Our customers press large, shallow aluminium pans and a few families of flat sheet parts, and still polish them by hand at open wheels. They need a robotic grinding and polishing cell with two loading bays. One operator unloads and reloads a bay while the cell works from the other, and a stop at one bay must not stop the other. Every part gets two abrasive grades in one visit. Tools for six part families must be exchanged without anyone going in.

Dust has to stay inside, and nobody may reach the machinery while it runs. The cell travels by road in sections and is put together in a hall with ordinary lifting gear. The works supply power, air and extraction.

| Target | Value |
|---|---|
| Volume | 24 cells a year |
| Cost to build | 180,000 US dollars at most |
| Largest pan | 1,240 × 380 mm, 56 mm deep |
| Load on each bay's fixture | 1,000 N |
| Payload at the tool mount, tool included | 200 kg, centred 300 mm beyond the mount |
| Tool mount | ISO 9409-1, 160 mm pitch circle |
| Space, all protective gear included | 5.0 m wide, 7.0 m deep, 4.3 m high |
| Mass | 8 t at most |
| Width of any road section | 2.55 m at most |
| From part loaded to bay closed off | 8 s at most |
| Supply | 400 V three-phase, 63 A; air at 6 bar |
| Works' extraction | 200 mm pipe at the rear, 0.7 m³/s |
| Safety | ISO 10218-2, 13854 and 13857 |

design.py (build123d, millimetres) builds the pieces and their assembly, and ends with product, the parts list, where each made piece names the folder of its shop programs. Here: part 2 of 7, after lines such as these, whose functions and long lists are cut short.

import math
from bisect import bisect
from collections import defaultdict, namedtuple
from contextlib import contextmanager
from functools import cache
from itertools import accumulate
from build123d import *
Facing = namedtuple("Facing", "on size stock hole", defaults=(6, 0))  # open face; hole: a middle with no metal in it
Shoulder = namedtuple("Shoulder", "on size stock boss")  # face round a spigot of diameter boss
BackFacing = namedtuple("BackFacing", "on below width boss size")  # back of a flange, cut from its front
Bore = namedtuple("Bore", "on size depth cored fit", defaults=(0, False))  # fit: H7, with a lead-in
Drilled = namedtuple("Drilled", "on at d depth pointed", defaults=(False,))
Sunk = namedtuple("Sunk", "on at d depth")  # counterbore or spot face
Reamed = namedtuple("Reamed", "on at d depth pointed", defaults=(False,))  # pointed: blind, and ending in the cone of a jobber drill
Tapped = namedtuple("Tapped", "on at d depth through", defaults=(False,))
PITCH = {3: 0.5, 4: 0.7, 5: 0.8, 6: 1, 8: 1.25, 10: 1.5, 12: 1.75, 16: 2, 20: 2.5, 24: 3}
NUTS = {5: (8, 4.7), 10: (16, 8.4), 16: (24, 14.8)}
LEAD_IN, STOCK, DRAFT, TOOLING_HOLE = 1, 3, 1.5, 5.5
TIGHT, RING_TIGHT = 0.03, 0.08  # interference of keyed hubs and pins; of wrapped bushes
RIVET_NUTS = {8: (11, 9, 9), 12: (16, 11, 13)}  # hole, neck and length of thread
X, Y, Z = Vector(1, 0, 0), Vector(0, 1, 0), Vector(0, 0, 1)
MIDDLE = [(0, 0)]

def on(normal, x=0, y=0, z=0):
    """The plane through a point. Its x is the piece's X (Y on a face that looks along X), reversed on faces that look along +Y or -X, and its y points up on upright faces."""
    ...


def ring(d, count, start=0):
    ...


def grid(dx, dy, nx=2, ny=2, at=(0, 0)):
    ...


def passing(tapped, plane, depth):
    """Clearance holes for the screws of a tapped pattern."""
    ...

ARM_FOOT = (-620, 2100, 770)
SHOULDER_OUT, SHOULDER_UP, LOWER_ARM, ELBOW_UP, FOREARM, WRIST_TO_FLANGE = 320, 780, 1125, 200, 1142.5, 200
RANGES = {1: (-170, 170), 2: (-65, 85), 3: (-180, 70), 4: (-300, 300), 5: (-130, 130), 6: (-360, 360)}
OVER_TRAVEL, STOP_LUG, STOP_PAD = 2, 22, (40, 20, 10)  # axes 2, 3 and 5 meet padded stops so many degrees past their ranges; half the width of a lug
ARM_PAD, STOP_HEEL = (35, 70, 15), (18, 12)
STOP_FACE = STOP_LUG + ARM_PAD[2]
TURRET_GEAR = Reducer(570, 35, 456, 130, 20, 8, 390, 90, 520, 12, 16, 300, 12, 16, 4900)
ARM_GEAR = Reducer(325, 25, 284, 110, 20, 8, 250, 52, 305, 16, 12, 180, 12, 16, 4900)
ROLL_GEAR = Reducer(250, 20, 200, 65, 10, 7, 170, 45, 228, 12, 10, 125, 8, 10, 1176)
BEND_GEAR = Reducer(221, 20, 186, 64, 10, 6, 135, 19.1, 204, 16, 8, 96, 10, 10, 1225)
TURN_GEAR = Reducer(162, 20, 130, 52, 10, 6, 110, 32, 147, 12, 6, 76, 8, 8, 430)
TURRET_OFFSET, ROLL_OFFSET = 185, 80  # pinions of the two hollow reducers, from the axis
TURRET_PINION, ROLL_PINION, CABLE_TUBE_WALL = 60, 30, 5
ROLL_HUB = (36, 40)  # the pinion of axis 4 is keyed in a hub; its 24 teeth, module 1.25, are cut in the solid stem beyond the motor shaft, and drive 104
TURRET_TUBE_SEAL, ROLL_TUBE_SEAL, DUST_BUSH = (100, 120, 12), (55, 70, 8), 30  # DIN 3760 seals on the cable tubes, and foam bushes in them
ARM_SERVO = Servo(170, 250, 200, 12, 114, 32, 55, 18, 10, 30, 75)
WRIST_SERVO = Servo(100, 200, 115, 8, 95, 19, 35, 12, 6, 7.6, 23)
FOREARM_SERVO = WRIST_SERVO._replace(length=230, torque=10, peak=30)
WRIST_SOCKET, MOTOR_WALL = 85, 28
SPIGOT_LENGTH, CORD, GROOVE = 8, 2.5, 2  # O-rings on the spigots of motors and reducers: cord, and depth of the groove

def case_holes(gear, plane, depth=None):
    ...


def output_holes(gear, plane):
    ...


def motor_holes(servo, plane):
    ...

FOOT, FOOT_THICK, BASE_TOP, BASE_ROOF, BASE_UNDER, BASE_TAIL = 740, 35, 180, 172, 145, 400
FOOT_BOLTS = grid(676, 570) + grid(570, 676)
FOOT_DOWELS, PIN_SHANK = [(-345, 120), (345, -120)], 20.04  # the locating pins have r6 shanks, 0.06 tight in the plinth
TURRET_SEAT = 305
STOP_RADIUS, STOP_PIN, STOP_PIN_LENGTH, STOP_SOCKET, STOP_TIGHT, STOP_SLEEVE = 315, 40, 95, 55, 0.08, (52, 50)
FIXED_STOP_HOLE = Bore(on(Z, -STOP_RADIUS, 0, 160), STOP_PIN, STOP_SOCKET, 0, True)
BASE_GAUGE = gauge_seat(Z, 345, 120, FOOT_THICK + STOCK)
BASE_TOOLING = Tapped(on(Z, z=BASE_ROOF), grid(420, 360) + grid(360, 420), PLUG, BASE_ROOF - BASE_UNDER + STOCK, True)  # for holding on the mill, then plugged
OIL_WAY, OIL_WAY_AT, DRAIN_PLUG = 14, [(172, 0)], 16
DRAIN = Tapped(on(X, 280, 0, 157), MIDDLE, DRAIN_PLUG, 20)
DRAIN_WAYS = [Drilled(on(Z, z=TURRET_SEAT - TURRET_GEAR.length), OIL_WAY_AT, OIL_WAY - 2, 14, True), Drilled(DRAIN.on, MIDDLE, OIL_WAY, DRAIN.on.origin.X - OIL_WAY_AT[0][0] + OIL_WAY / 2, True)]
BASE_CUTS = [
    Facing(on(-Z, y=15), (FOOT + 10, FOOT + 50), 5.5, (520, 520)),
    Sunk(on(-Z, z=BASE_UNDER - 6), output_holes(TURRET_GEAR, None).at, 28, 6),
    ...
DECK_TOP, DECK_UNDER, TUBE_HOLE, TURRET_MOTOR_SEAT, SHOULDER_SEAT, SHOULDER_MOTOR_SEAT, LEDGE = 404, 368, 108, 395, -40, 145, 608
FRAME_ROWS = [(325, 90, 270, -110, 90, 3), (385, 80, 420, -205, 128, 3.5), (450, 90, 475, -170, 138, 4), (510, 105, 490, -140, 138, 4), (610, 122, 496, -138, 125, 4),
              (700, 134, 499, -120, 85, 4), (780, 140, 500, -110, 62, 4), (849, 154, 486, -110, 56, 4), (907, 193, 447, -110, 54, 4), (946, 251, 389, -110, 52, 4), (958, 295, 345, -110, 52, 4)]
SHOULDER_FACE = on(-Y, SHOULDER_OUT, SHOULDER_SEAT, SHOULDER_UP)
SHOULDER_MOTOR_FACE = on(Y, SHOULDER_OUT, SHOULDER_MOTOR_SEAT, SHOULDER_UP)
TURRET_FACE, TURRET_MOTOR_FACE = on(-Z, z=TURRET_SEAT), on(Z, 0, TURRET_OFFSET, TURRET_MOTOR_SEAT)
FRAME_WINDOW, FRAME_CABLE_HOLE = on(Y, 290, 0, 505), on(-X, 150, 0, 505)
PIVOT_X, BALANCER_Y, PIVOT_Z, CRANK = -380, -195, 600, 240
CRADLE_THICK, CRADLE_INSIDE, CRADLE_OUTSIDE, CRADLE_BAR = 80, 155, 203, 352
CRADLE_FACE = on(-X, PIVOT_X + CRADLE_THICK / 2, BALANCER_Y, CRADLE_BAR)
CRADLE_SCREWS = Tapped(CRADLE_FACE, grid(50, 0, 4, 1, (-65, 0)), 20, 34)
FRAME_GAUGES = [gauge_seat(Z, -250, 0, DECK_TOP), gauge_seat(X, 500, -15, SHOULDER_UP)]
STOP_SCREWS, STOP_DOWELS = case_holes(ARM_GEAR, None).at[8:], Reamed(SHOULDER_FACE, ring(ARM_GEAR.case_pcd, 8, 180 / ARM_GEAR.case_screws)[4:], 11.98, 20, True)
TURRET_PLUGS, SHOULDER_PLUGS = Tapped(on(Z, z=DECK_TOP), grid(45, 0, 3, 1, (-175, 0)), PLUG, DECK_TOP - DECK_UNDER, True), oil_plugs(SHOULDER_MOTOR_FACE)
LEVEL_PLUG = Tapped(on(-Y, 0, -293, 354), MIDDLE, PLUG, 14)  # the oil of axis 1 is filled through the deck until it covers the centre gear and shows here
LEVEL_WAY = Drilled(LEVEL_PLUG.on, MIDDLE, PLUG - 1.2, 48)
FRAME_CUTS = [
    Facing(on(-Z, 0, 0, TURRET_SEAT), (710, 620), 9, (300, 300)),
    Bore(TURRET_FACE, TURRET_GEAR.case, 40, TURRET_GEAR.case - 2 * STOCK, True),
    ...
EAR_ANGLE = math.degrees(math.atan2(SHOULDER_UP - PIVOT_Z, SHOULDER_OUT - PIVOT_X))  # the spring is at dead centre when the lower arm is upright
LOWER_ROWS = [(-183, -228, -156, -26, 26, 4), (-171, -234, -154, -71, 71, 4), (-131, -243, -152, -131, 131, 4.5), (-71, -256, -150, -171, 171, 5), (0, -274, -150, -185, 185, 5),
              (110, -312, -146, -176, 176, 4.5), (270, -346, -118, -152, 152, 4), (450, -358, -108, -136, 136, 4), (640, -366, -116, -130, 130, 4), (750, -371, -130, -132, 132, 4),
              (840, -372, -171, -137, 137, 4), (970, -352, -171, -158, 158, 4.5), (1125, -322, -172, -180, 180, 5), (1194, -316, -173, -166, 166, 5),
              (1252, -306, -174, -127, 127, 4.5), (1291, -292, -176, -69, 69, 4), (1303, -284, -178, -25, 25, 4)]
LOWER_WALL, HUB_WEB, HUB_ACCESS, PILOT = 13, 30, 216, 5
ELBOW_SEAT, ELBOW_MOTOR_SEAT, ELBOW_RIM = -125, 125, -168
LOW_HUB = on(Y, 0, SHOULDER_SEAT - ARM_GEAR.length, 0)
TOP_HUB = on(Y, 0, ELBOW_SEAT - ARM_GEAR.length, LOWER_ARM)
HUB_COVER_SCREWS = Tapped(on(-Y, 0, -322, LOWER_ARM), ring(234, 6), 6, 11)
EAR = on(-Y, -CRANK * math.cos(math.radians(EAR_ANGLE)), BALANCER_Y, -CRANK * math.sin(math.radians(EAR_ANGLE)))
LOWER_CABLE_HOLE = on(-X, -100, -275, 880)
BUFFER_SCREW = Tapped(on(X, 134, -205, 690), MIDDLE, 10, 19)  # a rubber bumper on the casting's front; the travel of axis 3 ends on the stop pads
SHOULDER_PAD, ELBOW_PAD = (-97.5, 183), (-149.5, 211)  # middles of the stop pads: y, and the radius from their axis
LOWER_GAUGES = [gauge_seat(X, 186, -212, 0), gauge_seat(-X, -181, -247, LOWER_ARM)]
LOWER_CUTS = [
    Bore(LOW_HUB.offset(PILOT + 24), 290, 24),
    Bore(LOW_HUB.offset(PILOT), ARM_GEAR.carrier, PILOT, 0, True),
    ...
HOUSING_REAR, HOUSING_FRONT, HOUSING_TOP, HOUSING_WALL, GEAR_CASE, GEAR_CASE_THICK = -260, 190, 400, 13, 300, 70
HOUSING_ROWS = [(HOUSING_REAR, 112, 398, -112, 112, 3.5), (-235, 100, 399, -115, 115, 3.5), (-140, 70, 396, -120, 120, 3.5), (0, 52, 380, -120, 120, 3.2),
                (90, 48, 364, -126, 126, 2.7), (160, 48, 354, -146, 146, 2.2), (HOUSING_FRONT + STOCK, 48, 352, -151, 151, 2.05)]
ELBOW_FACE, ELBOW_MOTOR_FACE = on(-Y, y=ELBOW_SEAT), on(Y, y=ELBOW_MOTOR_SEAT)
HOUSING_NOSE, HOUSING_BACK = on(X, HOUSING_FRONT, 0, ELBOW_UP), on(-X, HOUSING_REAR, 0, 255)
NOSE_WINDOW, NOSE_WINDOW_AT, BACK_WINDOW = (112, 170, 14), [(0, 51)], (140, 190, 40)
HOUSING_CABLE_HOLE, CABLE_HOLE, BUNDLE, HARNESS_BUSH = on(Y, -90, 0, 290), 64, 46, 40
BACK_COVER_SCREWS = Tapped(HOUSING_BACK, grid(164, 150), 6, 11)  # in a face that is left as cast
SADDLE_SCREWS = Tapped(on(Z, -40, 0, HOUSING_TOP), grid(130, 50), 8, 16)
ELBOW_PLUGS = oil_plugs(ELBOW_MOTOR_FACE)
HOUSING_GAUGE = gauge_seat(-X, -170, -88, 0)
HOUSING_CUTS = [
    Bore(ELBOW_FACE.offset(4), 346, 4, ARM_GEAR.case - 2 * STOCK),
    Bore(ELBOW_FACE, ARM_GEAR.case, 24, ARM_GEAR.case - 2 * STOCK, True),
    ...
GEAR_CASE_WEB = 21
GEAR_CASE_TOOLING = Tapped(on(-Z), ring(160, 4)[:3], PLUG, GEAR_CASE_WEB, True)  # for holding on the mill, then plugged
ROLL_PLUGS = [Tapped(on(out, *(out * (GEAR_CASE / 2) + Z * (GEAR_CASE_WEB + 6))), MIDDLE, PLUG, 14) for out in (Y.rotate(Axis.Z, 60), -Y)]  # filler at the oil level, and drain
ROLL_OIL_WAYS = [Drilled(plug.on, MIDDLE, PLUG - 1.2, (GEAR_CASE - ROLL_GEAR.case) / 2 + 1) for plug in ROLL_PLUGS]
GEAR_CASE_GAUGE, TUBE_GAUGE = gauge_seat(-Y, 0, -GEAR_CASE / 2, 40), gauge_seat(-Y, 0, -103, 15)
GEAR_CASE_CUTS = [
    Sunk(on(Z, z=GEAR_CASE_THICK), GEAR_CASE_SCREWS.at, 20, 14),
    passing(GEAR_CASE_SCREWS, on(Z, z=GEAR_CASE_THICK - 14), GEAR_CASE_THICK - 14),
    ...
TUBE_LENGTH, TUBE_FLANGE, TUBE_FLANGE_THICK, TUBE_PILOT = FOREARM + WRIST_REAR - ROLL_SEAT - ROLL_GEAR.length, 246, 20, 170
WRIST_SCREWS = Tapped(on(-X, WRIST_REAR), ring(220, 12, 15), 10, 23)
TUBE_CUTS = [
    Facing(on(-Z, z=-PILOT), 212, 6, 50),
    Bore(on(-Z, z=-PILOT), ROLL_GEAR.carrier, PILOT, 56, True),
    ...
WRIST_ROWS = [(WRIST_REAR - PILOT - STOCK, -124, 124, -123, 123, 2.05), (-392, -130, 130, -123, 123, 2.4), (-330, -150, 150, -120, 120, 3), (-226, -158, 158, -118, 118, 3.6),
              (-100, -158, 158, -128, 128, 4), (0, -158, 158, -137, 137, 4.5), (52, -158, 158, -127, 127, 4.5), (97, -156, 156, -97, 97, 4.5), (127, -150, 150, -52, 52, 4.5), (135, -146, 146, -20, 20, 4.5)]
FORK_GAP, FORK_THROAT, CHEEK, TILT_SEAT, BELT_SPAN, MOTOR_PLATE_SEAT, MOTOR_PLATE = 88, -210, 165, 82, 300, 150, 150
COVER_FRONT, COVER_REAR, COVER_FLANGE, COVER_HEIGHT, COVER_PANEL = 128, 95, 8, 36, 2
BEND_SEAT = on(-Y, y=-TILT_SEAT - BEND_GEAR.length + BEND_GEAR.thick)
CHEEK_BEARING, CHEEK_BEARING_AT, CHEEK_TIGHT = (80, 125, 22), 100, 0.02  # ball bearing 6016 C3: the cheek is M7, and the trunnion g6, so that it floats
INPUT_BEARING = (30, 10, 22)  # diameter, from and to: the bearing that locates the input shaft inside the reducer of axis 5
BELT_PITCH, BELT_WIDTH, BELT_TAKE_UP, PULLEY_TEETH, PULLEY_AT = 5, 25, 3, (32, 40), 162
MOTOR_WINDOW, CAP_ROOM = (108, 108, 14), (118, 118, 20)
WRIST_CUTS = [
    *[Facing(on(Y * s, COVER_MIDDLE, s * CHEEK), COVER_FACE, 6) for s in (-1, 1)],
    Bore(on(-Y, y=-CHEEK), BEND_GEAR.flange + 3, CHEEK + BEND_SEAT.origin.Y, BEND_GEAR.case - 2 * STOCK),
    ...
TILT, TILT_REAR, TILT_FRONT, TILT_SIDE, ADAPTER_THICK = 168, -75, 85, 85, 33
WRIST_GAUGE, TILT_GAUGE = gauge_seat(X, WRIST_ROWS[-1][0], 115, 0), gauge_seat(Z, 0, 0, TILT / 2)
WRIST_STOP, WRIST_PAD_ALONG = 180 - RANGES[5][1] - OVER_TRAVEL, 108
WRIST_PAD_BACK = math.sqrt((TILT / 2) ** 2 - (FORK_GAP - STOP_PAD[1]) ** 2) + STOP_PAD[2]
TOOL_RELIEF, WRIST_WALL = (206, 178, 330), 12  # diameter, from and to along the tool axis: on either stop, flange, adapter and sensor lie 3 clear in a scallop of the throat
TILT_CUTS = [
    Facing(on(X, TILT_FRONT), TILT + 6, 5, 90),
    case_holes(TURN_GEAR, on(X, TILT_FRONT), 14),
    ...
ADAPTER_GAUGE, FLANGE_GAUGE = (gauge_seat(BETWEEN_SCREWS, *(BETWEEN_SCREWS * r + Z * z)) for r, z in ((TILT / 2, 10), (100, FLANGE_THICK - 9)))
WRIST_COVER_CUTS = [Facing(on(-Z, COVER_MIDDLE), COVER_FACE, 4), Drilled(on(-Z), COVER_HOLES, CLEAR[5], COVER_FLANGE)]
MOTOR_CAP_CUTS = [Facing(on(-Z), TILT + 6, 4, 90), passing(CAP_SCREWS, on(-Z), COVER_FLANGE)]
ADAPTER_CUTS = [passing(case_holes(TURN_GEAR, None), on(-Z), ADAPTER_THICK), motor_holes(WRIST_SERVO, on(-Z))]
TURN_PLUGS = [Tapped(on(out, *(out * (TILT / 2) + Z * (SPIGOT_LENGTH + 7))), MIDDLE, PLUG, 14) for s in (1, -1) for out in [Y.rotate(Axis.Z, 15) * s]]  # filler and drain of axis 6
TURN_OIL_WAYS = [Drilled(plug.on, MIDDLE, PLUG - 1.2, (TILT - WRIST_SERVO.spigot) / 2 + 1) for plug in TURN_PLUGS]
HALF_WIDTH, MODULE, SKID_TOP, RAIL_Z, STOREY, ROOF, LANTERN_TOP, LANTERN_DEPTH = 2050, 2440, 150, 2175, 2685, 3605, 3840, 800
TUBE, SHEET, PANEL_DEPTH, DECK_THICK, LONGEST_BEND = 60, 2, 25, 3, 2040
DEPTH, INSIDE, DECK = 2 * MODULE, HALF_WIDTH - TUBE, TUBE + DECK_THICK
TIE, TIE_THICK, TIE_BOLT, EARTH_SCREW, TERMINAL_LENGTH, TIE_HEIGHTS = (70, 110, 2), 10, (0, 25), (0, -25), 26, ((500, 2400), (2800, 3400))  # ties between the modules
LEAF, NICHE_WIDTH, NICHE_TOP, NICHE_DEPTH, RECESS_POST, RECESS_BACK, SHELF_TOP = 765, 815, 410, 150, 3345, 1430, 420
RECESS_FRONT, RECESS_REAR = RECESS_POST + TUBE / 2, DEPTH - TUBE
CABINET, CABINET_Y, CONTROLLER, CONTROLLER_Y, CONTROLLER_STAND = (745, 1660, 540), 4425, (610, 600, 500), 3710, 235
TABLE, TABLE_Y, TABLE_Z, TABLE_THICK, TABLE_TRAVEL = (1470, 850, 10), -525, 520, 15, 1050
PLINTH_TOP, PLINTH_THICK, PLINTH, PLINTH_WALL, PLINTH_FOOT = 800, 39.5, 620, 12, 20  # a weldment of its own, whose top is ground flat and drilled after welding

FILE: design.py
PLINTH_CUTS = [Tapped(on(Z), FOOT_BOLTS, 24, PLINTH_THICK, True), Reamed(on(Z), FOOT_DOWELS, 19.98, PLINTH_THICK)]
VALVE_STAND, VALVE_HOOD, VALVE_HOOD_FEET = (268, 1575, 760), (485, 350, 245), grid(400, 384)
# The wheels stand so far from the arm that it holds the work upright against the front of either, square to its float.
HEAD_X, HEAD_Y, HEADS, HEAD_SHELF, FLOAT, SPARK_SHIELD = -1340, 4050, (1625, 2320), 15, 10, 1340
COLUMN, COLUMN_AT, COLUMN_TOP, STATION_FOOT = (150, 150, 6), (HEAD_X - 195, HEAD_Y + 325), 2530, 15
VALVE_SHELF = 6
VALVE_LEG = VALVE_STAND[2] - VALVE_SHELF - DECK - STATION_FOOT
FLOAT_HEIGHT, FLOAT_FEET, SPINDLE_HEIGHT, SPINDLE_NOSE, SPINDLE_SHAFT = 50, grid(270, 200), 112, 140, 28
# A slim arbor motor with its foot and terminal box behind it: in front and on top, nothing of a head comes within 60 of a new wheel's rim
SPINDLE_BODY, SPINDLE_BOX, FLOAT_BACK = 160, 140, 80
STATION, STATION_AT, STATION_BARS = (660, 1000, 20), (HEAD_X + 20, HEAD_Y + 20), grid(0, 900, 1, 2)  # its foot is anchored through two sole bars
SPINDLE_FEET = Tapped(on(Z, z=FLOAT_HEIGHT), grid(140, 76, at=(0, 58)), 10, 18)
SPINDLE_END = Tapped(on(Z, z=60), MIDDLE, 10, 25)
WHEEL, WHEEL_WIDTH, WHEEL_BORE, ARBOR_FLANGE = 280, 90, 50, 14
# Two pins drive the wheel's core. The outer flange seats on the arbor's end and is pinned to it, so that no torque reaches the screw
FLANGE_SPIGOT = 6
ARBOR_END = ARBOR_FLANGE + WHEEL_WIDTH - FLANGE_SPIGOT
DRIVE_PINS, LOCK_PIN = Reamed(on(Z, z=ARBOR_FLANGE), ring(100, 2), 9.98, ARBOR_FLANGE), Reamed(on(Z, z=ARBOR_END), [(19.5, 0)], 4.98, 10, True)
LOCK_PIN_HOLE = Drilled(on(-Z, z=-FLANGE_SPIGOT), LOCK_PIN.at, 5.2, FLANGE_SPIGOT + 12)
# The wheels' fronts run downward. Close under each, a chute draws 0.35 m3/s, which is 2.6 m/s or more at the stream of grit: the lower one stands on the dust box,
# and the upper one leads there through the hollow column. The duct leaves at the box's floor with 23 m/s, and what is too coarse to be drawn in falls in a tray
CHUTE, CHUTE_LIP, SHELVES = (150, 100, 3), HEAD_Y - WHEEL / 2 + 60, [z - SPINDLE_HEIGHT - FLOAT_HEIGHT - HEAD_SHELF for z in HEADS]
DUST_BOX_AT, DUST_BOX_TOP, DUST_BOX_WALL, STATION_FLOOR = (COLUMN_AT[0] + COLUMN[0] / 2, CHUTE_LIP - 10), 1140, 3, DECK + STATION_FOOT
COLUMN_FRONT, COLUMN_JOINT = COLUMN_AT[1] - COLUMN[1] / 2, (COLUMN_TOP + STATION_FLOOR) / 2
DUST_BOX, SIGHT_HOLE, SIGHT_HOLE_AT = (440, COLUMN_FRONT + COLUMN[1] - DUST_BOX_AT[1]), 130, (345, 1025)
CHUTE_LENGTH, LOWER_CHUTE_AT = COLUMN_FRONT - CHUTE_LIP, (HEAD_X + 227, CHUTE_LIP + CHUTE[1] / 2)
# The column is two like lengths, butt-welded and ground flush: the upper one's window faces the chute, and the lower one's, over a floor plate, the dust box
COLUMN_LENGTH, COLUMN_MIDDLE = COLUMN_TOP - COLUMN_JOINT, (COLUMN_TOP + COLUMN_JOINT) / 2
COLUMN_WINDOW = Bore(on(-Y, 0, -COLUMN[1] / 2, SHELVES[1] - CHUTE[1] / 2 - COLUMN_MIDDLE), (130, 94, 11), COLUMN[2] + 1)
CLEAN_OUT, CLEAN_OUT_COVER, CLEAN_OUT_AT, CLEAN_OUT_SCREWS = (300, 220, 20), (380, 260, 10), (DUST_BOX[0] / 2, STATION_FLOOR + 140), grid(340, 110, 2, 3)
GRIT_TRAY, GRIT_TRAY_Y = (620, 280, 80), HEAD_Y - 255
REGULATOR, REGULATOR_Z, REGULATOR_FEET = (70, 80, 50), 1915, grid(90, 0, 2, 1)
RACK_COLUMNS, RACK_LOW, RACK_ROWS = (480, 1190, 1900), 1050, (1125, 1605, 2085)
SPARES = ((0, 2), (1, 2), (2, 2), (1, 1), (1, 0))  # column and row: places where the arm can couple, with axis 1 short of -167 degrees; the gripper in use goes to (0, 1)
RACK_HEIGHT, GALLOWS_Y, GALLOWS_STEM_Y, GALLOWS_Z = RAIL_Z - RACK_LOW, 1520, 1430, 2555
PORTAL_HEIGHT, PLINTH_HEIGHT = ROOF - TUBE - DECK, ARM_FOOT[2] - PLINTH_THICK - DECK - PLINTH_FOOT
CROSS_BEAM_Z, SILL, GROMMET, GROMMET_IN, GROMMET_UP = 730, 55, 30, 50, 150
# Two aprons and the stand's bulkhead shut a bay under its table. They leave a slot 125 high, which no body passes (ISO 13857), and keep 25 from table and eye bolts
APRON_Y, APRON_DEPTH, APRON_TOP, APRON_NOTCH, APRON_SCREWS = 6, 45, TABLE_Z - 25, (95, 382), (200, 400)
APRON_SLOT_AT, APRON_PLUGS = (810, 155), [(x, 190) for x in (-330, -255, 195)]
CHEEK_THICK, CHEEK_UNDER, BULKHEAD_THICK = 8, 130, 4
AIR_BOX, AIR_BOX_HOLE, AIR_BOX_SLOT, LUBRICATOR_LEAD = 130, (120, 32, 15), 420, (0, 35)
SHELF_AT = ((HALF_WIDTH + RECESS_BACK) / 2, (RECESS_FRONT + RECESS_REAR) / 2)
CABINET_X = HALF_WIDTH - 15
CABINET_ON_SHELF = (CABINET_X - CABINET[2] / 2 - SHELF_AT[0], CABINET_Y - SHELF_AT[1])


# ---------------------------------------------------------------- finishes, and the names of bought units
ARM_WHITE, WHITE, PALE, GREY, DARK, GRAPHITE, BLACK = "#dcdedd paint", "#e6e7ea paint", "#d5d7d3 paint", "#8b9194 paint", "#5f616b paint", "#3a3b41 paint", "#1c1c1f paint"
YELLOW, AMBER, BLUE, ZINC, BLACKENED = "#f5dc0a paint", "#e6ae0c paint", "#12569c paint", "zinc steel", "blackened steel"
TURRET_REDUCER = "hollow cycloidal reducer 500C, 185 to 1 with centre gear and pinion, 4900 N m"
ARM_REDUCER = "cycloidal reducer 500N, 193 to 1, 4900 N m"
ROLL_REDUCER = "hollow cycloidal reducer 120C, 155 to 1 with centre gear and pinion, 1176 N m"
BEND_REDUCER = "sealed cycloidal reducer 125N with input shaft, 145.6 to 1, 1225 N m"
TURN_REDUCER = "cycloidal reducer 42N, 105 to 1, 430 N m"
ARM_SERVO_MOTOR = "AC servo motor 400 V 5 kW, 30 N m up to 1600 rpm, 75 N m peak, 3600 rpm at most, with resolver and spring-applied 24 V brake"
FOREARM_SERVO_MOTOR = "AC servo motor 400 V 3.1 kW, 10 N m, 30 N m peak, with resolver and spring-applied 24 V brake"
WRIST_SERVO_MOTOR = "AC servo motor 400 V 2.4 kW, 7.6 N m, 23 N m peak, with resolver and spring-applied 24 V brake"
TOOL_CHANGER = "pneumatic tool changer, 200 kg, self-locking, with air and signal module"
CLAMP_CYLINDER = "air cylinder slide 32 x 20 on a size 25 ball rail, 360 N pull at 6 bar, 330 N m static moment"
SIGNAL_TOWER = "LED stack light 70 mm, three colours and buzzer, 24 V"
CELL_CABINET = "wired control cabinet 400 V 63 A: isolator, breakers, PLC, safety controller, contactors, four inverters with safe torque off, 24 V supply, fans"
ARM_CONTROLLER = "wired servo drive cabinet 400 V 25 A, 17 kVA: six amplifiers, fused brake outputs, safety controller with safe zones, fans, glands, teach pendant"
RODLESS_CYLINDER = "rodless air cylinder 40 x 1050, cushioned, 750 N at 6 bar, with drive pin, band wipers and end switches"
DOOR_CURTAIN = "door curtain of PVC-coated polyester cloth, 1790 x 3200, with 3 mm zip beads, wound"
DOOR_DRIVE = "worm gearbox 7.5 to 1 with brake motor 400 V 0.75 kW and absolute encoder"
BUTTON_STATION = "control station 24 V: emergency stop and four push buttons"
HATCH_LATCH = "quarter-turn cabinet latch 22 mm with handle, stops and detent"
FLOAT_SLIDE = "guided air cylinder slide table 40 x 20, low friction, 750 N at 6 bar"
WHEEL_MOTOR = "low-profile arbor induction motor, body 160, 4 kW, 1440 rpm, 400 V, IP65, foot and terminal box on either side"


# ================================================================ modelling helpers
def block(x0, x1, y0, y1, z0, z1, mode=Mode.ADD):
    with Locations(((x0 + x1) / 2, (y0 + y1) / 2, (z0 + z1) / 2)):
        Box(abs(x1 - x0), abs(y1 - y0), abs(z1 - z0), mode=mode)


def outline(size, plane=Plane.XY, at=MIDDLE):
    with BuildSketch(plane) as sketch:
        with Locations(*at):
            if not isinstance(size, tuple):
                Circle(size / 2)
            elif len(size) == 2:
                Rectangle(*size)
            else:
                RectangleRounded(*size)
    return sketch.sketch


def figure(points, plane=Plane.XY):
    """A closed outline through (x, y) or (x, y, corner radius)."""
    with BuildSketch(plane) as sketch:
        corners = [p[:2] for p in points]
        clockwise = sum(a[0] * b[1] - b[0] * a[1] for a, b in zip(corners, corners[1:] + corners[:1])) < 0
        Polygon(*corners[::-1 if clockwise else 1], align=None)
        for x, y, radius in (p for p in points if len(p) > 2):
            fillet(sketch.vertices().sort_by_distance((x, y, 0))[0], radius)
    return sketch.sketch


def oval(r0, r1, apart, plane=Plane.XY):
    """The outline round a circle at the origin and another on the -x side."""
    s = (r0 - r1) / apart
    c = math.sqrt(1 - s * s)
    a, b = (-r0 * s, r0 * c), (-apart - r1 * s, r1 * c)
    with BuildSketch(plane) as sketch:
        with BuildLine():
            ThreePointArc((a[0], -a[1]), (r0, 0), a)
            Line(a, b)
            ThreePointArc(b, (-apart - r1, 0), (b[0], -b[1]))
            Line((b[0], -b[1]), (a[0], -a[1]))
        make_face()
    return sketch.sketch


def boss(size, z0, z1, plane=Plane.XY, at=MIDDLE, taper=0):
    extrude(outline(size, plane.offset(z0), at), z1 - z0, taper=taper)


def recess(size, z0, z1, plane=Plane.XY, at=MIDDLE, taper=0):
    extrude(outline(size, plane.offset(z0), at), z1 - z0, taper=taper, mode=Mode.SUBTRACT)


def turned(profile, plane=Plane.XY, mode=Mode.ADD):
    """Revolves (radius, z) or (radius, z, corner radius) about the plane's normal."""
    revolve(figure(profile, Plane(plane.origin, plane.x_dir, -plane.y_dir)), Axis(plane.origin, plane.z_dir), mode=mode)


def machine(cuts):
    for cut in cuts:
        if isinstance(cut, Facing):
            recess(cut.size, 0, cut.stock, cut.on)
        elif isinstance(cut, (Shoulder, BackFacing)):
            z0, z1 = (0, cut.stock) if isinstance(cut, Shoulder) else (-cut.below - cut.width, -cut.below)
            turned([(cut.boss / 2, z0), (cut.size / 2, z0), (cut.size / 2, z1), (cut.boss / 2, z1)], cut.on, Mode.SUBTRACT)
        elif isinstance(cut, Bore) and cut.fit:
            r = cut.size / 2
            turned([(0, 0), (r + LEAD_IN, 0), (r, -LEAD_IN), (r, -cut.depth), (0, -cut.depth)], cut.on, Mode.SUBTRACT)
        elif isinstance(cut, Bore):
            recess(cut.size, -cut.depth, 0, cut.on)
        elif isinstance(cut, Tapped) and not cut.through:
            recess(cut.d, -cut.depth, 0, cut.on, cut.at)
            recess(round(cut.d - PITCH[cut.d], 1), -cut.depth - 2 * PITCH[cut.d], 0, cut.on, cut.at)
        elif isinstance(cut, (Drilled, Reamed)) and cut.pointed:
            for spot in cut.at:
                turned([(0, 0), (cut.d / 2, 0), (cut.d / 2, -cut.depth - 1), (0, -cut.depth - 1 - 0.3 * cut.d)], Plane(cut.on.location * Pos(*spot)), Mode.SUBTRACT)
        else:
            recess(cut.d, -cut.depth, 0, cut.on, cut.at)
            if isinstance(cut, Reamed):
                recess(round(cut.d) - (0.2 if cut.d < 13 else 0.5), -cut.depth - 1, 0, cut.on, cut.at)


def section(x, y0, y1, z0, z1, n, slope):
    """A link's outline at x. n: 2 an ellipse, 6 nearly square. Both halves lean in from the parting at z = 0 by the draft."""
    y, half, edges = (y0 + y1) / 2, (y1 - y0) / 2, []
    for high in (z1, z0):
        lean = min(slope * abs(high), 0.6 * half)
        turns = [k * math.pi / 400 for k in range(401)]
        rise = [abs(math.sin(t)) ** (2 / n) if 0 < k < 400 else 0 for k, t in enumerate(turns)]
        fine = [Vector(x, y + (half - lean * r) * math.copysign(abs(math.cos(t)) ** (2 / n), math.cos(t)), high * r) for t, r in zip(turns, rise)]
        run = [0, *accumulate((b - a).length for a, b in zip(fine, fine[1:]))]
        spots = [(bisect(run, s := run[-1] * k / 12) - 1, s) for k in range(1, 12)]
        points = [fine[0], *(fine[i] + (fine[i + 1] - fine[i]) * ((s - run[i]) / (run[i + 1] - run[i])) for i, s in spots), fine[-1]]
        ways = [Vector(0, -lean, way * high).normalized() * (run[-1] / 12) for way in (1, -1)]
        edges.append(Edge.make_spline(points, ways, parameters=list(range(13)), scale=False))
    return Wire(edges)


def even(rows, count):
    """Rows at even steps, on curves that pass through the given ones and never overshoot them."""
    steps = [math.hypot(b[0] - a[0], max(abs(v - u) for u, v in zip(a[1:5], b[1:5]))) for a, b in zip(rows, rows[1:])]
    rates = [[(v - u) / h for u, v in zip(a, b)] for a, b, h in zip(rows, rows[1:], steps)]
    slopes = [rates[0], *([2 * p * q / (p + q) if p * q > 0 else 0 for p, q in zip(a, b)] for a, b in zip(rates, rates[1:])), rates[-1]]
    out = []
    for i in range(count):
        s, k = i * sum(steps) / (count - 1), 0
        while k < len(steps) - 1 and s > steps[k]:
            s, k = s - steps[k], k + 1
        t, h = s / steps[k], steps[k]
        out.append([(1 + 2 * t) * (1 - t) ** 2 * a + t * (1 - t) ** 2 * h * p + t * t * (3 - 2 * t) * b + t * t * (t - 1) * h * q
                    for a, b, p, q in zip(rows[k], rows[k + 1], slopes[k], slopes[k + 1])])
    return out


def body(rows, at=Plane.XY, wall=0, count=16):
    """A smooth solid along the plane's x through rows (x, y0, y1, z0, z1, n), parted on the plane; with wall, the room inside it."""
    rows = even([(x, y0 + wall, y1 - wall, z0 + wall, z1 - wall, n) for x, y0, y1, z0, z1, n in rows], count)
    near = [(rows[max(k - 1, 0)], rows[min(k + 1, count - 1)]) for k in range(count)]
    steep = [min(math.hypot(1, max(abs(b[1] - a[1]), abs(b[2] - a[2])) / (b[0] - a[0])), 4) for a, b in near]
    return Solid.make_loft([at * section(*r, math.tan(math.radians(DRAFT)) * s) for r, s in zip(rows, steep)])


# ================================================================ standard parts
def hexagon(flats, z):
    with BuildSketch(Plane.XY.offset(z)) as sketch:
        RegularPolygon(flats / 2, 6, major_radius=False)
    return sketch.sketch


def make_cap_screw(d, length):
    head, key = {3: (5.5, 2.5), 4: (7, 3), 5: (8.5, 4), 6: (10, 5), 8: (13, 6), 10: (16, 8), 12: (18, 10), 16: (24, 14), 20: (30, 17)}[d]
    with BuildPart() as screw:
        turned([(0, -length), (d / 2, -length), (d / 2, 0), (head / 2, 0), (head / 2, d), (0, d)])
        extrude(hexagon(key, d), -0.55 * d, mode=Mode.SUBTRACT)
    return screw.part


def make_button_screw(d, length):
    head, high, key = {4: (7.6, 2.2, 2.5), 5: (9.5, 2.75, 3), 6: (10.5, 3.3, 4), 8: (14, 4.4, 5)}[d]
    with BuildPart() as screw:
        turned([(0, -length), (d / 2, -length), (d / 2, 0), (head / 2, 0), (0.45 * head, 0.4 * high), (0.24 * head, high), (0, high)])
        extrude(hexagon(key, high), -0.6 * high, mode=Mode.SUBTRACT)
    return screw.part


def make_set_screw(d, length):
    with BuildPart() as screw:
        turned([(0, -length), (0.35 * d, -length), (d / 2, 0.15 * d - length), (d / 2, 0), (0, 0)])
        extrude(hexagon(d / 2, 0), -0.4 * d, mode=Mode.SUBTRACT)
    return screw.part


def make_bolt(d, length):
    flats, high = {16: (24, 10), 24: (36, 15)}[d]
    with BuildPart() as bolt:
        extrude(hexagon(flats, 0), high)
        boss(d, -length, 0)
    return bolt.part


def make_nut(d):
    flats, high = NUTS[d]
    with BuildPart() as nut:
        extrude(hexagon(flats, 0), high)
        Hole(d / 2)
    return nut.part


def make_sleeve(bore, outside, length):
    """A bush, bearing ring, lip seal, spring or, with no bore, a dowel."""
    with BuildPart() as sleeve:
        turned([(bore / 2, 0), (outside / 2, 0), (outside / 2, length), (bore / 2, length)])
    return sleeve.part


def make_rivet_nut(d):
    """Set flush."""
    hole, neck, thread = RIVET_NUTS[d]
    with BuildPart() as nut:
        turned([(d / 2, -neck - thread), (hole / 2, -neck - thread), (hole / 2, 0), (d / 2 + 0.5, 0), (d / 2 + 0.5, -neck), (d / 2, -neck)])
    return nut.part


def make_grommet(hole):
    """A rubber grommet or, in a long hole, an edging strip."""
    grown = lambda by: (hole[0] + 2 * by, hole[1] + 2 * by, hole[2] + by) if isinstance(hole, tuple) else hole + 2 * by
    with BuildPart() as grommet:
        boss(hole, -SHEET, 0)
        boss(grown(3.5), 0, 2.2)
        boss(grown(1.5), -SHEET - 2.2, -SHEET)
        recess(grown(-3), -SHEET - 2.2, 2.2)
    return grommet.part


def make_ring_terminal():
    with BuildPart() as terminal:
        boss(16, 0, 1)
        block(-3, 3, -16, 0, 0, 1)
        boss(7, 14, TERMINAL_LENGTH, on(-Y, z=4))
        Hole(4.2)
    return terminal.part


def make_o_ring(bore, cord):
    with BuildPart() as seal:
        Torus((bore + cord) / 2, cord / 2)
    return seal.part


# ================================================================ arm: bought drives
def o_ring_seat(gear):
    return gear.thick + 8 if gear is BEND_GEAR else -gear.back / 2


def main_bearing(gear):
    """Width of a reducer's main bearings, and where the two begin."""
    width = round(gear.length / 6)
    return width, (2 - gear.back + 4, gear.length - gear.gap - 10 - width)


def make_reducer_case(gear):
    r, bore, end, seal = gear.case / 2 - 0.02, gear.carrier / 2 + 0.03, gear.length - gear.gap, o_ring_seat(gear)
    with BuildPart() as case:
        turned([(bore, -gear.back), (r - 1, -gear.back), (r, 1 - gear.back), (r, 0), (gear.flange / 2, 0), (gear.flange / 2, gear.thick), (r, gear.thick),
                (r, end), (gear.carrier / 2 + 6, end), (gear.carrier / 2 + 6, end - 7), (bore, end - 7)])
        turned([(gear.case / 2 - GROOVE, seal - 1.7), (r + 1, seal - 1.7), (r + 1, seal + 1.7), (gear.case / 2 - GROOVE, seal + 1.7)], mode=Mode.SUBTRACT)
        machine([passing(case_holes(gear, None), on(Z, z=gear.thick), gear.thick)])
        if gear is ARM_GEAR:
            recess(STOP_DOWELS.d, 0, gear.thick, at=STOP_DOWELS.at)
        if gear is TURRET_GEAR:  # oil baffle round the centre gear and its pinion
            boss(gear.case - 10, -gear.back - 5, -gear.back)
            recess(2 * bore, -gear.back - 1, -gear.back)
            recess(2 * TURRET_OFFSET - TURRET_PINION, -gear.back - 5, -gear.back)
            recess(TURRET_PINION + 6, -gear.back - 5, -gear.back, at=[(0, -TURRET_OFFSET)])
    return case.part


def make_reducer_carrier(gear):
    r, (width, seats) = gear.carrier / 2 - 0.02, main_bearing(gear)
    races = [p for z in seats for p in ((r, z - 0.03), (r - width, z - 0.03), (r - width, z + width + 0.03), (r, z + width + 0.03))]
    holes = output_holes(gear, on(Z, z=gear.length))
    with BuildPart() as carrier:
        turned([(0, -gear.back), (r, -gear.back), *races, (r, gear.length - 1), (r - 1, gear.length), (0, gear.length)])
        if gear in (TURRET_GEAR, ROLL_GEAR):  # the tube that keeps the harness out of the oil
            boss(gear.bore + 2 * CABLE_TUBE_WALL, TURRET_SEAT - DECK_TOP if gear is TURRET_GEAR else -GEAR_CASE_THICK, 0)
        recess(gear.bore, -100, gear.length - (0 if gear in (TURRET_GEAR, ROLL_GEAR) else 10))
        if gear is TURRET_GEAR:
            recess(OIL_WAY, -gear.back, gear.length, at=OIL_WAY_AT)
        if gear is BEND_GEAR:
            recess(INPUT_BEARING[0] + 0.06, INPUT_BEARING[1] - 0.03, INPUT_BEARING[2] + 0.03)
        if gear in (ROLL_GEAR, BEND_GEAR):  # bolted right through
            machine([passing(holes, holes.on, gear.length + gear.back), Sunk(on(-Z, z=-gear.back), holes.at, 18, gear.back + 1)])
        else:
            machine([holes])
    return carrier.part


def make_main_bearing(gear):
    width = main_bearing(gear)[0]
    return make_sleeve(gear.carrier - 2 * width, gear.carrier + 0.06, width)


def make_centre_gear(gear, offset, pinion):
    with BuildPart() as wheel:
        boss(2 * offset - pinion - 2, -2 * gear.back - 6, -gear.back - 0.1)
        Hole(gear.bore / 2 + CABLE_TUBE_WALL + 0.03)
    return wheel.part


def keyed_bore(shaft, key, z0, z1):
    recess(shaft, z0, z1)
    block(-key / 2, key / 2, 0, shaft / 2 + 3.3, z0, z1, Mode.SUBTRACT)


def make_input_gear(servo, d, reach):
    with BuildPart() as gear:
        turned([(0, SPIGOT_LENGTH + 2), (d / 2, SPIGOT_LENGTH + 2), (d / 2, reach - 1), (d / 2 - 1, reach), (0, reach)])
        keyed_bore(servo.shaft - TIGHT, servo.key, 0, servo.reach)
    return gear.part


def make_roll_pinion():
    hub, shoulder, r, end = ROLL_HUB[0] / 2, ROLL_HUB[1], ROLL_PINION / 2, GEAR_CASE_THICK - ROLL_GEAR.back - 1
    with BuildPart() as pinion:
        turned([(0, SPIGOT_LENGTH + 2), (hub, SPIGOT_LENGTH + 2), (hub, shoulder - 1), (hub - 1, shoulder), (r - 2, shoulder, 1), (r - 2, shoulder + 3, 1), (r, shoulder + 3),
                (r, end - 1), (r - 1, end), (0, end)])
        keyed_bore(FOREARM_SERVO.shaft - TIGHT, FOREARM_SERVO.key, 0, FOREARM_SERVO.reach)
    return pinion.part


def make_bend_input_shaft():
    seat = TILT_SEAT + BEND_GEAR.length - PULLEY_AT
    with BuildPart() as shaft:
        boss(WRIST_SERVO.shaft, seat - BELT_WIDTH - 4, BEND_GEAR.length - 10.1)
        boss(26, seat, -BEND_GEAR.back - 0.1)
        boss(*INPUT_BEARING)
        block(-WRIST_SERVO.key / 2, WRIST_SERVO.key / 2, 0, WRIST_SERVO.shaft / 2 + 2.5, seat - BELT_WIDTH, seat - 2)
    return shaft.part


def servo_inside(servo):
    """Bore for the stator, and where stator, brake and resolver begin and end."""
    at = lambda *shares: [round(-servo.length * s) for s in shares]
    return round(0.8 * servo.side), at(0.6, 0.14), at(0.8, 0.65), at(0.92, 0.84)

def make_servo_housing(servo):
    side, corner, (bore, _, _, _) = servo.side, servo.pcd / math.sqrt(8), servo_inside(servo)
    with BuildPart() as housing:
        boss((side, side, 0.1 * side), -servo.length, 0)
        recess((4 * servo.m, 4 * servo.m, servo.m), -servo.length, -servo.flange, at=grid(2 * (corner + servo.m), 2 * (corner + servo.m)))  # room for screws and driver
        for way in (X, -X, -Y):  # sunk flanks
            recess((0.4 * side, 0.6 * servo.length, 4), -2, 0, on(way, *(way * (side / 2) - Z * (0.45 * servo.length))))
        r = servo.spigot / 2
        turned([(0, 0), (r - 0.02, 0), (r - 0.02, 2.3), (r - GROOVE, 2.3), (r - GROOVE, 5.7), (r - 0.02, 5.7), (r - 0.02, SPIGOT_LENGTH - 0.5), (r - 0.5, SPIGOT_LENGTH), (0, SPIGOT_LENGTH)])
        if servo is ARM_SERVO:  # terminal box with its keyed socket
            boss((80, 110, 8), 0, 42, on(Y, 0, side / 2, 70 - servo.length))
            boss(30, 42, 54, on(Y, 0, side / 2, 70 - servo.length))
        elif servo is WRIST_SERVO:  # angled socket on the end, under the motor cap, and a channel for its cable
            boss((26, 30, 6), -servo.length - 24, -servo.length, at=[(0, -15)])
            block(-7, 7, side / 2 - 8, side / 2, -servo.length, 15 - WRIST_SOCKET, Mode.SUBTRACT)
            block(-7, 7, side / 2 - 14, side / 2, -servo.length, 6 - servo.length, Mode.SUBTRACT)
        else:
            recess((24, 18, 4), -6, 0, on(Y, 0, side / 2, -WRIST_SOCKET))
        recess(bore, 8 - servo.length, -servo.flange)
        recess(servo.shaft + 0.06, 3 - servo.length, SPIGOT_LENGTH)
        machine([passing(motor_holes(servo, None), Plane.XY, servo.flange)])
    return housing.part


def make_servo_rotor(servo):
    bore, (z0, _), _, _ = servo_inside(servo)
    with BuildPart() as rotor:
        boss(servo.shaft, 3.1 - servo.length, servo.reach)
        boss(0.6 * bore - 1, z0, -servo.flange - 0.1)
        block(-servo.key / 2, servo.key / 2, 0, servo.shaft / 2 + 2.5, SPIGOT_LENGTH + 4, servo.reach - 2)
    return rotor.part


def make_servo_part(servo, which):
    bore, stator, brake, resolver = servo_inside(servo)
    with BuildPart() as part:
        boss(bore, *{"stator": stator, "brake": brake, "resolver": resolver}[which])
        Hole(0.3 * bore if which == "stator" else servo.shaft / 2 + 0.3, servo.length)
    return part.part


def pitch_radius(teeth):
    return teeth * BELT_PITCH / 2 / math.pi


def make_pulley(teeth, flanged):
    r, w = pitch_radius(teeth) - 0.57, BELT_WIDTH + 4
    with BuildPart() as pulley:
        boss(2 * r, 0, w)
        for z in (0, w - 1.5) * flanged:
            boss(2 * r + 8, z, z + 1.5)
        keyed_bore(WRIST_SERVO.shaft - TIGHT, WRIST_SERVO.key, 0, w)
    return pulley.part


def make_wrist_belt():
    small, large = (pitch_radius(teeth) - 0.55 for teeth in PULLEY_TEETH)
    with BuildPart() as belt:
        extrude(oval(large + 1.8, small + 1.8, BELT_SPAN), BELT_WIDTH)
        extrude(oval(large, small, BELT_SPAN), BELT_WIDTH, mode=Mode.SUBTRACT)
    return belt.part


# ================================================================ arm: castings, each as it is poured and then machined
@cache
def arm_base_outside():
    with BuildPart() as base:
        boss((FOOT, FOOT, 40), -STOCK, FOOT_THICK + STOCK, taper=2)
        loft([outline((644, 644, 115), on(Z, z=FOOT_THICK)), outline((640, 640, 115), on(Z, z=62)), outline((530, 530, 130), on(Z, z=BASE_ROOF))], ruled=True)
        boss(474, 160, BASE_TOP + STOCK, taper=5)
        boss((390, 200, 20), -STOCK, 160, at=[(0, BASE_TAIL - 95.2)], taper=1.1)  # connector box
        boss(56, 100, 170, at=[p for p in grid(130, 530, 3, 2) + grid(530, 130, 2, 3) if p[1] < 200 and p != (-265, 0)], taper=4)  # ribs
        boss((110, 76, 36), FOOT_THICK, FIXED_STOP_HOLE.on.origin.Z + STOCK, at=[(15 - STOP_RADIUS, 0)], taper=1.2)  # boss of the fixed stop of axis 1
    return base.part


@cache
def arm_base_rooms():
    with BuildPart() as room:
        loft([outline((604, 604, 98), on(Z, z=-STOCK)), outline((598, 598, 98), on(Z, z=56)), outline((510, 510, 112), on(Z, z=BASE_UNDER - STOCK))], ruled=True)
        boss((346, 220, 12), -STOCK, 138, at=[(0, BASE_TAIL - 128)], taper=2)
        boss(110, BASE_UNDER - 10, BASE_TOP + STOCK)
    return room.part


def make_arm_base():
    with BuildPart() as base:
        add(arm_base_outside())
        add(arm_base_rooms(), mode=Mode.SUBTRACT)
        machine([BASE_TOOLING, *BASE_CUTS, BASE_GAUGE, DRAIN, *DRAIN_WAYS])
    return base.part


def oil_room(depth, rim, wall=0):
    """Profile of the room between a reducer's seat and its motor, depth apart; rim: its radius at the motor."""
    r, hole = ARM_GEAR.case / 2 - STOCK + wall, ARM_SERVO.spigot / 2 - STOCK
    if wall:
        return [(0, 20), (r + 10, 20), (r + 10, -30), (r, -45), (rim + wall, MOTOR_WALL - depth), (rim + wall, -depth), (0, -depth)]
    return [(0, STOCK), (r, STOCK), (r, -45), (rim, MOTOR_WALL - depth, 6), (hole, MOTOR_WALL - depth), (hole, -depth - STOCK), (0, -depth - STOCK)]


@cache
def turning_frame_outside():
    low, tail = TURRET_SEAT - STOCK, CRADLE_FACE.origin.X
    with BuildPart() as frame:
        turned([(0, low), (290, low), (290, 348, 20), (274, DECK_TOP + 1), (0, DECK_TOP + 1)])
        extrude(figure([(-300, DECK_TOP - 7), (0, DECK_TOP), (300, DECK_TOP - 7), (300, 420), (-300, 420)], Plane.YZ), 300, both=True, mode=Mode.SUBTRACT)  # the deck falls from the parting
        boss((216, 92, 14), 0, 288, on(Y, z=DECK_TOP - 45), taper=1.2)  # seat of motor 1
        boss((216, 92, 14), 0, 293, on(-Y, z=DECK_TOP - 45), taper=1.2)  # clamping pad
        for way, reach in ((-Y, 236), (Y, 20)):  # tail for the cradle
            boss((200, 92, 14), 0, reach, on(way, tail + 94.2, 0, CRADLE_BAR + 1), taper=1.2)
        add(body(FRAME_ROWS, Plane((0, 0, 0), Z, Y), count=22))
        extrude(figure([(SHOULDER_SEAT - STOCK, LEDGE + 3), (SHOULDER_SEAT - STOCK, 1000), (-200, 1000), (-200, LEDGE - 3)], Plane.YZ), 600, mode=Mode.SUBTRACT)  # ledge under reducer 2
        extrude(figure([(-60, 955), (0, 957), (60, 955), (60, 970), (-60, 970)], Plane.YZ), 600, mode=Mode.SUBTRACT)  # draft of the crown
        turned([(0, STOCK), (124, STOCK), (130, -10), (168, -135), (0, -135)], SHOULDER_MOTOR_FACE)
        turned([(0, low), (35, low), (35, 380), (0, 380)], on(Z, STOP_RADIUS))  # boss of the stop pin
        for way in (Y, -Y):  # lifting lug
            boss((70, 90, 30), 0, 14, on(way, SHOULDER_OUT, 0, 972), taper=3)
    return frame.part


@cache
def turning_frame_rooms():
    r, low, depth = TURRET_GEAR.case / 2 - STOCK, TURRET_SEAT - STOCK, SHOULDER_MOTOR_SEAT - SHOULDER_SEAT
    with BuildPart() as rooms:
        add(body([(372, 80, 392, -180, 120, 3.5), *FRAME_ROWS[2:6]], Plane((0, 0, 0), Z, Y), wall=19, count=10))
        recess(590, low, DECK_TOP - 2)
        block(0, 600, -200, SHOULDER_SEAT + 22, LEDGE - 20, 800, Mode.SUBTRACT)
        turned(oil_room(depth, 116, 16), SHOULDER_FACE, Mode.SUBTRACT)
        boss(110, -175, 145, FRAME_WINDOW)
        boss(CABLE_HOLE, 0, 70, FRAME_CABLE_HOLE)
        turned(oil_room(depth, 116), SHOULDER_FACE)
        turned([(0, low), (r, low), (r, 338), (246, 346), (254, DECK_UNDER, 5), (TUBE_HOLE / 2, DECK_UNDER), (TUBE_HOLE / 2, DECK_TOP + 2), (0, DECK_TOP + 2)])
        boss(ARM_SERVO.spigot - 2 * STOCK, -35, 11, TURRET_MOTOR_FACE)
        extrude(figure([(CRADLE_FACE.origin.X + 46, -236), (CRADLE_FACE.origin.X + 46, -10), (-272, -10), (-262, -90), (-235, -165), (-170, -225), (-170, -236)], on(Z, z=CRADLE_BAR)), 24, both=True)
    return rooms.part


def make_turning_frame():
    with BuildPart() as frame:
        add(turning_frame_outside())
        add(turning_frame_rooms(), mode=Mode.SUBTRACT)
        machine([*FRAME_CUTS, CRADLE_SCREWS, TURRET_PLUGS, SHOULDER_PLUGS, LEVEL_PLUG, LEVEL_WAY, *FRAME_GAUGES, STOP_DOWELS])
    return frame.part


@cache
def lower_arm_outside():
    with BuildPart() as ear:
        extrude(oval(40, 66, 110, EAR.rotated((0, 180 - EAR_ANGLE / 2, 0))), 25, both=True)
        extrude(figure([(-140, BALANCER_Y - 22), (-140, BALANCER_Y + 22), (-290, BALANCER_Y + 18), (-290, BALANCER_Y - 18)]), 200, both=True, mode=Mode.INTERSECT)
    with BuildPart() as arm:
        add(body(LOWER_ROWS, Plane((0, 0, 0), Z, -X), count=40))
        boss(280, -40, PILOT + STOCK, LOW_HUB)
        boss(326, -20, ELBOW_RIM - TOP_HUB.origin.Y + STOCK, TOP_HUB)
        boss(252, -40, STOCK, HUB_COVER_SCREWS.on)
        boss((66, 66, 10), -25, 0, BUFFER_SCREW.on, taper=3)
        boss((56, 56, 6), 110, 170, on(X, 0, -208, 1000), taper=3)  # pad under the elbow
        add(ear.part)
        for way in (X, -X):  # stop lugs of axes 2 and 3, each with its heel at the end away from the axis
            for y, z, out, root in ((*SHOULDER_PAD, 1, 50), (ELBOW_PAD[0], LOWER_ARM - ELBOW_PAD[1], -1, 16)):
                boss((ARM_PAD[0] + root + 2, ARM_PAD[1] + STOP_HEEL[0] + 4, 2), 0, STOP_LUG, on(way, 0, y - root / 2, z + out * (STOP_HEEL[0] / 2 + 1)), taper=DRAFT)
                boss((ARM_PAD[0] + root, STOP_HEEL[0] - 2, 2), STOP_LUG, STOP_LUG + STOP_HEEL[1], on(way, 0, y - root / 2, z + out * (ARM_PAD[1] / 2 + STOP_HEEL[0] / 2 + 2)), taper=DRAFT)
    return arm.part


@cache
def lower_arm_rooms():
    web = -HUB_WEB - STOCK
    with BuildPart() as rooms:
        add(body([(30, -284, -150, -183, 183, 5), *LOWER_ROWS[5:12], (1080, -326, -172, -176, 176, 5)], Plane((0, 0, 0), Z, -X), wall=LOWER_WALL, count=22))
        recess(290, web, 60, LOW_HUB)
        recess(322, web, 100, TOP_HUB)
        recess(276, -22, 60, HUB_COVER_SCREWS.on)
        recess(50, -26, 0, BUFFER_SCREW.on)
        recess((110, 120, 30), -14, 60, LOW_HUB, [(0, SHOULDER_PAD[1] + 10)])  # the wall is doubled behind the lugs
        recess((110, 130, 30), 40, 100, TOP_HUB, [(0, -ELBOW_PAD[1] - 5)])
        turned([(0, web), (152, web, 8), (152, web - 36, 8), (HUB_ACCESS / 2, web - 46), (HUB_ACCESS / 2, -170), (0, -170)], LOW_HUB)
        turned([(0, web), (146, web, 4), (146, web - 16, 4), (HUB_ACCESS / 2, web - 30), (HUB_ACCESS / 2, -120), (0, -120)], TOP_HUB)
        boss(ARM_GEAR.case + 2, PILOT + STOCK, ELBOW_RIM - TOP_HUB.origin.Y + STOCK, TOP_HUB)
        boss(136, web - 1, PILOT + STOCK + 1, TOP_HUB)
        boss(CABLE_HOLE, 0, 60, LOWER_CABLE_HOLE)
    return rooms.part


def make_lower_arm():
    with BuildPart() as arm:
        add(lower_arm_outside())
        add(lower_arm_rooms(), mode=Mode.SUBTRACT)
        machine([*LOWER_CUTS, BUFFER_SCREW, *LOWER_GAUGES])
    return arm.part


@cache
def arm_housing_outside():
    with BuildPart() as housing:
        add(body(HOUSING_ROWS, Plane.XZ, count=14))
        turned([(0, STOCK), (168, STOCK), (171, ELBOW_SEAT), (150, ELBOW_SEAT - 70, 60), (124, ELBOW_SEAT - ELBOW_MOTOR_SEAT - STOCK), (0, ELBOW_SEAT - ELBOW_MOTOR_SEAT - STOCK)], ELBOW_FACE)
        for way in (Y, -Y):  # pad for the hose saddle
            boss((170, 50, 8), 0, 44, on(way, SADDLE_SCREWS.on.origin.X, 0, HOUSING_TOP - 21), taper=DRAFT)
        for s, end in zip((-1, 1), RANGES[3]):  # stop lugs of axis 3, on ribs from the drum
            toward, beside = (-Z).rotate(Axis.Y, -end - s * OVER_TRAVEL), s * (STOP_FACE + 22)
            for way, rib, lug in ((-Y, -ELBOW_SEAT - 4, ARM_PAD[0] / 2 - ELBOW_PAD[0]), (Y, 6, 8)):
                boss((100, 44, 6), 0, rib, Plane((0, 0, 0), toward, way), [(ELBOW_PAD[1] - 35, -way.Y * beside)], taper=1.2)
                boss((102, 50, 6), 0, lug, Plane((0, 0, 0), toward, way), [(ELBOW_PAD[1] + 10, -way.Y * beside)], taper=1.2)
    return housing.part


@cache
def arm_housing_rooms():
    r, hole, depth = ARM_GEAR.case / 2 - STOCK, ARM_SERVO.spigot / 2 - STOCK, ELBOW_MOTOR_SEAT - ELBOW_SEAT
    with BuildPart() as rooms:
        add(body(HOUSING_ROWS[1:-1], Plane.XZ, wall=HOUSING_WALL, count=12))
        boss(NOSE_WINDOW, -50, STOCK, HOUSING_NOSE, NOSE_WINDOW_AT)
        turned([(0, 20), (166, 20), (166, ELBOW_SEAT), (124, -depth - 20), (0, -depth - 20)], ELBOW_FACE, Mode.SUBTRACT)
        recess((160, 80, 10), -22, 0, SADDLE_SCREWS.on)
        recess((90, 130, 20), 98, 160, on(-Y, 65, 0, ELBOW_PAD[1]))  # the wall is doubled behind the upper stop lug
        boss(BACK_WINDOW, -40, STOCK, HOUSING_BACK)
        boss(CABLE_HOLE, 60, 130, HOUSING_CABLE_HOLE)
        turned([(0, STOCK), (r, STOCK), (r, -32), (152, -45), (152, ELBOW_SEAT), (118, MOTOR_WALL - depth, 6), (hole, MOTOR_WALL - depth), (hole, -depth - STOCK), (0, -depth - STOCK)], ELBOW_FACE)
    return rooms.part


def make_arm_housing():
    with BuildPart() as housing:
        add(arm_housing_outside())
        add(arm_housing_rooms(), mode=Mode.SUBTRACT)
        machine([*HOUSING_CUTS, BACK_COVER_SCREWS, ELBOW_PLUGS, HOUSING_GAUGE])
    return housing.part


@cache
def forearm_outside():
    start, end = -PILOT - STOCK, TUBE_LENGTH + STOCK
    with BuildPart() as tube:
        turned([(0, start), (103, start), (103, 110, 300), (92, 250, 300), (95, end - 42, 12), (TUBE_FLANGE / 2, end - 27), (TUBE_FLANGE / 2, end), (0, end)])
    return tube.part


@cache
def forearm_rooms():
    with BuildPart() as room:
        turned([(0, -PILOT - STOCK), (30, -PILOT - STOCK), (30, 30), (90, 30, 12), (90, 110), (79, 250), (79, TUBE_LENGTH + STOCK), (0, TUBE_LENGTH + STOCK)])
    return room.part


def make_forearm():
    with BuildPart() as tube:
        add(forearm_outside())
        add(forearm_rooms(), mode=Mode.SUBTRACT)
        machine([*TUBE_CUTS, TUBE_GAUGE])
    return tube.part


def relieve_throat(wall=0):
    d, start, end = TOOL_RELIEF
    for side in (-1, 1):
        recess(d + 2 * wall, start - wall, end, Plane((0, 0, 0), Y, (-X).rotate(Axis.Y, side * WRIST_STOP)))


def wrist_pad_seat(side, cheek):
    along = (-X).rotate(Axis.Y, side * WRIST_STOP)
    normal = along.rotate(Axis.Y, side * 90)
    return Plane(along * WRIST_PAD_ALONG - normal * WRIST_PAD_BACK + Y * cheek * (FORK_GAP - STOP_PAD[1] / 2), along, normal)


@cache
def wrist_housing_outside():
    with BuildPart() as lugs:
        for side, cheek in grid(2, 2):
            boss((36, 30, 4), 0, 58, on(Z * side, -119, cheek * (FORK_GAP - STOP_PAD[1] + 15)), taper=DRAFT)
            recess((100, 60), 0, 40, wrist_pad_seat(side, cheek))
    with BuildPart() as wrist:
        add(body(WRIST_ROWS, count=26))
        extrude(oval(COVER_FRONT, COVER_REAR, BELT_SPAN, Plane.XZ), CHEEK + STOCK, both=True)
        gaps = [outline((500 + 2 * grown, 2 * (FORK_GAP + grown), 40 + grown), on(Z, FORK_THROAT + 250, 0, z)) for z, grown in ((-150, 4), (0, 0), (150, 4))]
        loft(gaps, ruled=True, mode=Mode.SUBTRACT)
        relieve_throat()
        add(lugs.part)
    return wrist.part


@cache
def wrist_housing_rooms():
    side, seat = CHEEK + STOCK, -BEND_SEAT.origin.Y + STOCK
    with BuildPart() as rooms:
        add(body([(-392, -118, 118, -120, 120, 2.4), (-330, -142, 142, -120, 120, 3), (FORK_THROAT - 16, -144, 144, -118, 118, 3.6)], wall=WRIST_WALL, count=8))
        relieve_throat(WRIST_WALL)
        boss(130, -50, PILOT + STOCK, WRIST_SCREWS.on)
        boss(MOTOR_WINDOW, -side, side, on(Y, -BELT_SPAN))
        for way, length in ((Y, 134), (-Y, 88)):  # the cheeks are hollow under their covers
            boss((length, 172, 16), FORK_GAP + 18, side, on(way, length / 2 - 214))
        boss((100, 172), CHEEK_BEARING_AT + 27, side, on(Y, -60))
        boss((BELT_SPAN / 2, 50), 118, side, on(Y, -0.75 * BELT_SPAN))  # cable way to axis 6
        turned([(0, side), (109, side), (109, seat), (BEND_GEAR.case / 2 - STOCK, seat), (BEND_GEAR.case / 2 - STOCK, FORK_GAP - 10), (57, 10 - FORK_GAP),
                (57, -CHEEK_BEARING_AT - 27), (93, -CHEEK_BEARING_AT - 27, 6), (93, -side), (0, -side)], on(-Y))
    return rooms.part


def make_wrist_housing():
    with BuildPart() as wrist:
        add(wrist_housing_outside())
        add(wrist_housing_rooms(), mode=Mode.SUBTRACT)
        machine([*WRIST_CUTS, WRIST_GAUGE])
    return wrist.part


@cache
def tilt_housing_outside():
    with BuildPart() as tilt:
        boss(TILT, TILT_REAR - STOCK, TILT_FRONT + STOCK, on(X))
        boss(146, -TILT_SIDE - STOCK, TILT_SIDE + STOCK, on(Y))
        boss((TILT_FRONT - TILT_REAR - 16, 14, 6), 66, TILT / 2 - 1, at=grid(0, 70, 1, 2, ((TILT_FRONT + TILT_REAR) / 2, 0)), taper=8)  # ribs
    return tilt.part


@cache
def tilt_housing_rooms():
    with BuildPart() as room:
        boss(MOTOR_WINDOW, TILT_REAR - STOCK, TILT_FRONT + STOCK, on(X))
    return room.part


def make_tilt_housing():
    with BuildPart() as tilt:
        add(tilt_housing_outside())
        add(tilt_housing_rooms(), mode=Mode.SUBTRACT)
        machine([*TILT_CUTS, TILT_GAUGE])
    return tilt.part


def cover_level(inset, z):
    return oval(COVER_FRONT - inset, COVER_REAR - inset, BELT_SPAN, on(Z, z=z))


@cache
def wrist_cover_outside():
    with BuildPart() as cover:
        loft([cover_level(0, -STOCK), cover_level(0.5, COVER_FLANGE)])
        loft([cover_level(15, COVER_FLANGE), cover_level(21, COVER_HEIGHT)])
        fillet(cover.edges().group_by(Axis.Z)[-1], 14)
        loft([cover_level(52, COVER_HEIGHT - COVER_PANEL), cover_level(48, COVER_HEIGHT)], mode=Mode.SUBTRACT)  # sunk panel
    return cover.part


@cache
def wrist_cover_rooms():
    with BuildPart() as room:
        loft([cover_level(20, -STOCK), cover_level(25, COVER_HEIGHT - 15), cover_level(34, COVER_HEIGHT - COVER_PANEL - 5.5)], ruled=True)
    return room.part


def make_wrist_cover():
    with BuildPart() as cover:
        add(wrist_cover_outside())
        add(wrist_cover_rooms(), mode=Mode.SUBTRACT)
        machine(WRIST_COVER_CUTS)
    return cover.part


@cache
def motor_cap_outside():
    with BuildPart() as cap:
        boss(TILT, -STOCK, COVER_FLANGE, taper=2)
        boss((130, 130, 26), COVER_FLANGE, 72, taper=2)
        fillet(cap.edges().group_by(Axis.Z)[-1], 9)
    return cap.part


@cache
def motor_cap_rooms():
    with BuildPart() as room:
        boss(CAP_ROOM, -STOCK, 65, taper=2)
        fillet(room.edges().group_by(Axis.Z)[-1], 3)
    return room.part


def make_motor_cap():
    with BuildPart() as cap:
        add(motor_cap_outside())
        add(motor_cap_rooms(), mode=Mode.SUBTRACT)
        machine(MOTOR_CAP_CUTS)
    return cap.part


# ================================================================ arm: turned and cut pieces
def make_gear_case():
    r, seat, t, web = GEAR_CASE / 2, ROLL_GEAR.case / 2, GEAR_CASE_THICK, GEAR_CASE_WEB
    bore, seal, shoulder = ROLL_TUBE_SEAL[0] / 2 + 1, ROLL_TUBE_SEAL[1] / 2, web - ROLL_TUBE_SEAL[2]
    with BuildPart() as case:
        turned([(bore, 0), (r - 1, 0), (r, 1), (r, t - 3), (r - 3, t), (seat + 1, t), (seat, t - 1), (seat, web), (seal + 0.5, web), (seal, web - 1), (seal, shoulder), (bore, shoulder)])
        machine([GEAR_CASE_TOOLING, *GEAR_CASE_CUTS, *ROLL_PLUGS, *ROLL_OIL_WAYS, GEAR_CASE_GAUGE])
    return case.part


def make_motor_adapter():
    r, seat, spigot, t = TILT / 2, TURN_GEAR.case / 2, WRIST_SERVO.spigot / 2, ADAPTER_THICK
    with BuildPart() as adapter:
        turned([(spigot + 1, 0), (r - 1, 0), (r, 1), (r, t - 1), (r - 1, t), (seat + 1, t), (seat, t - 1), (seat, t - 12), (spigot, t - 12), (spigot, 1)])
        machine([*ADAPTER_CUTS, *TURN_PLUGS, *TURN_OIL_WAYS, ADAPTER_GAUGE])
    return adapter.part
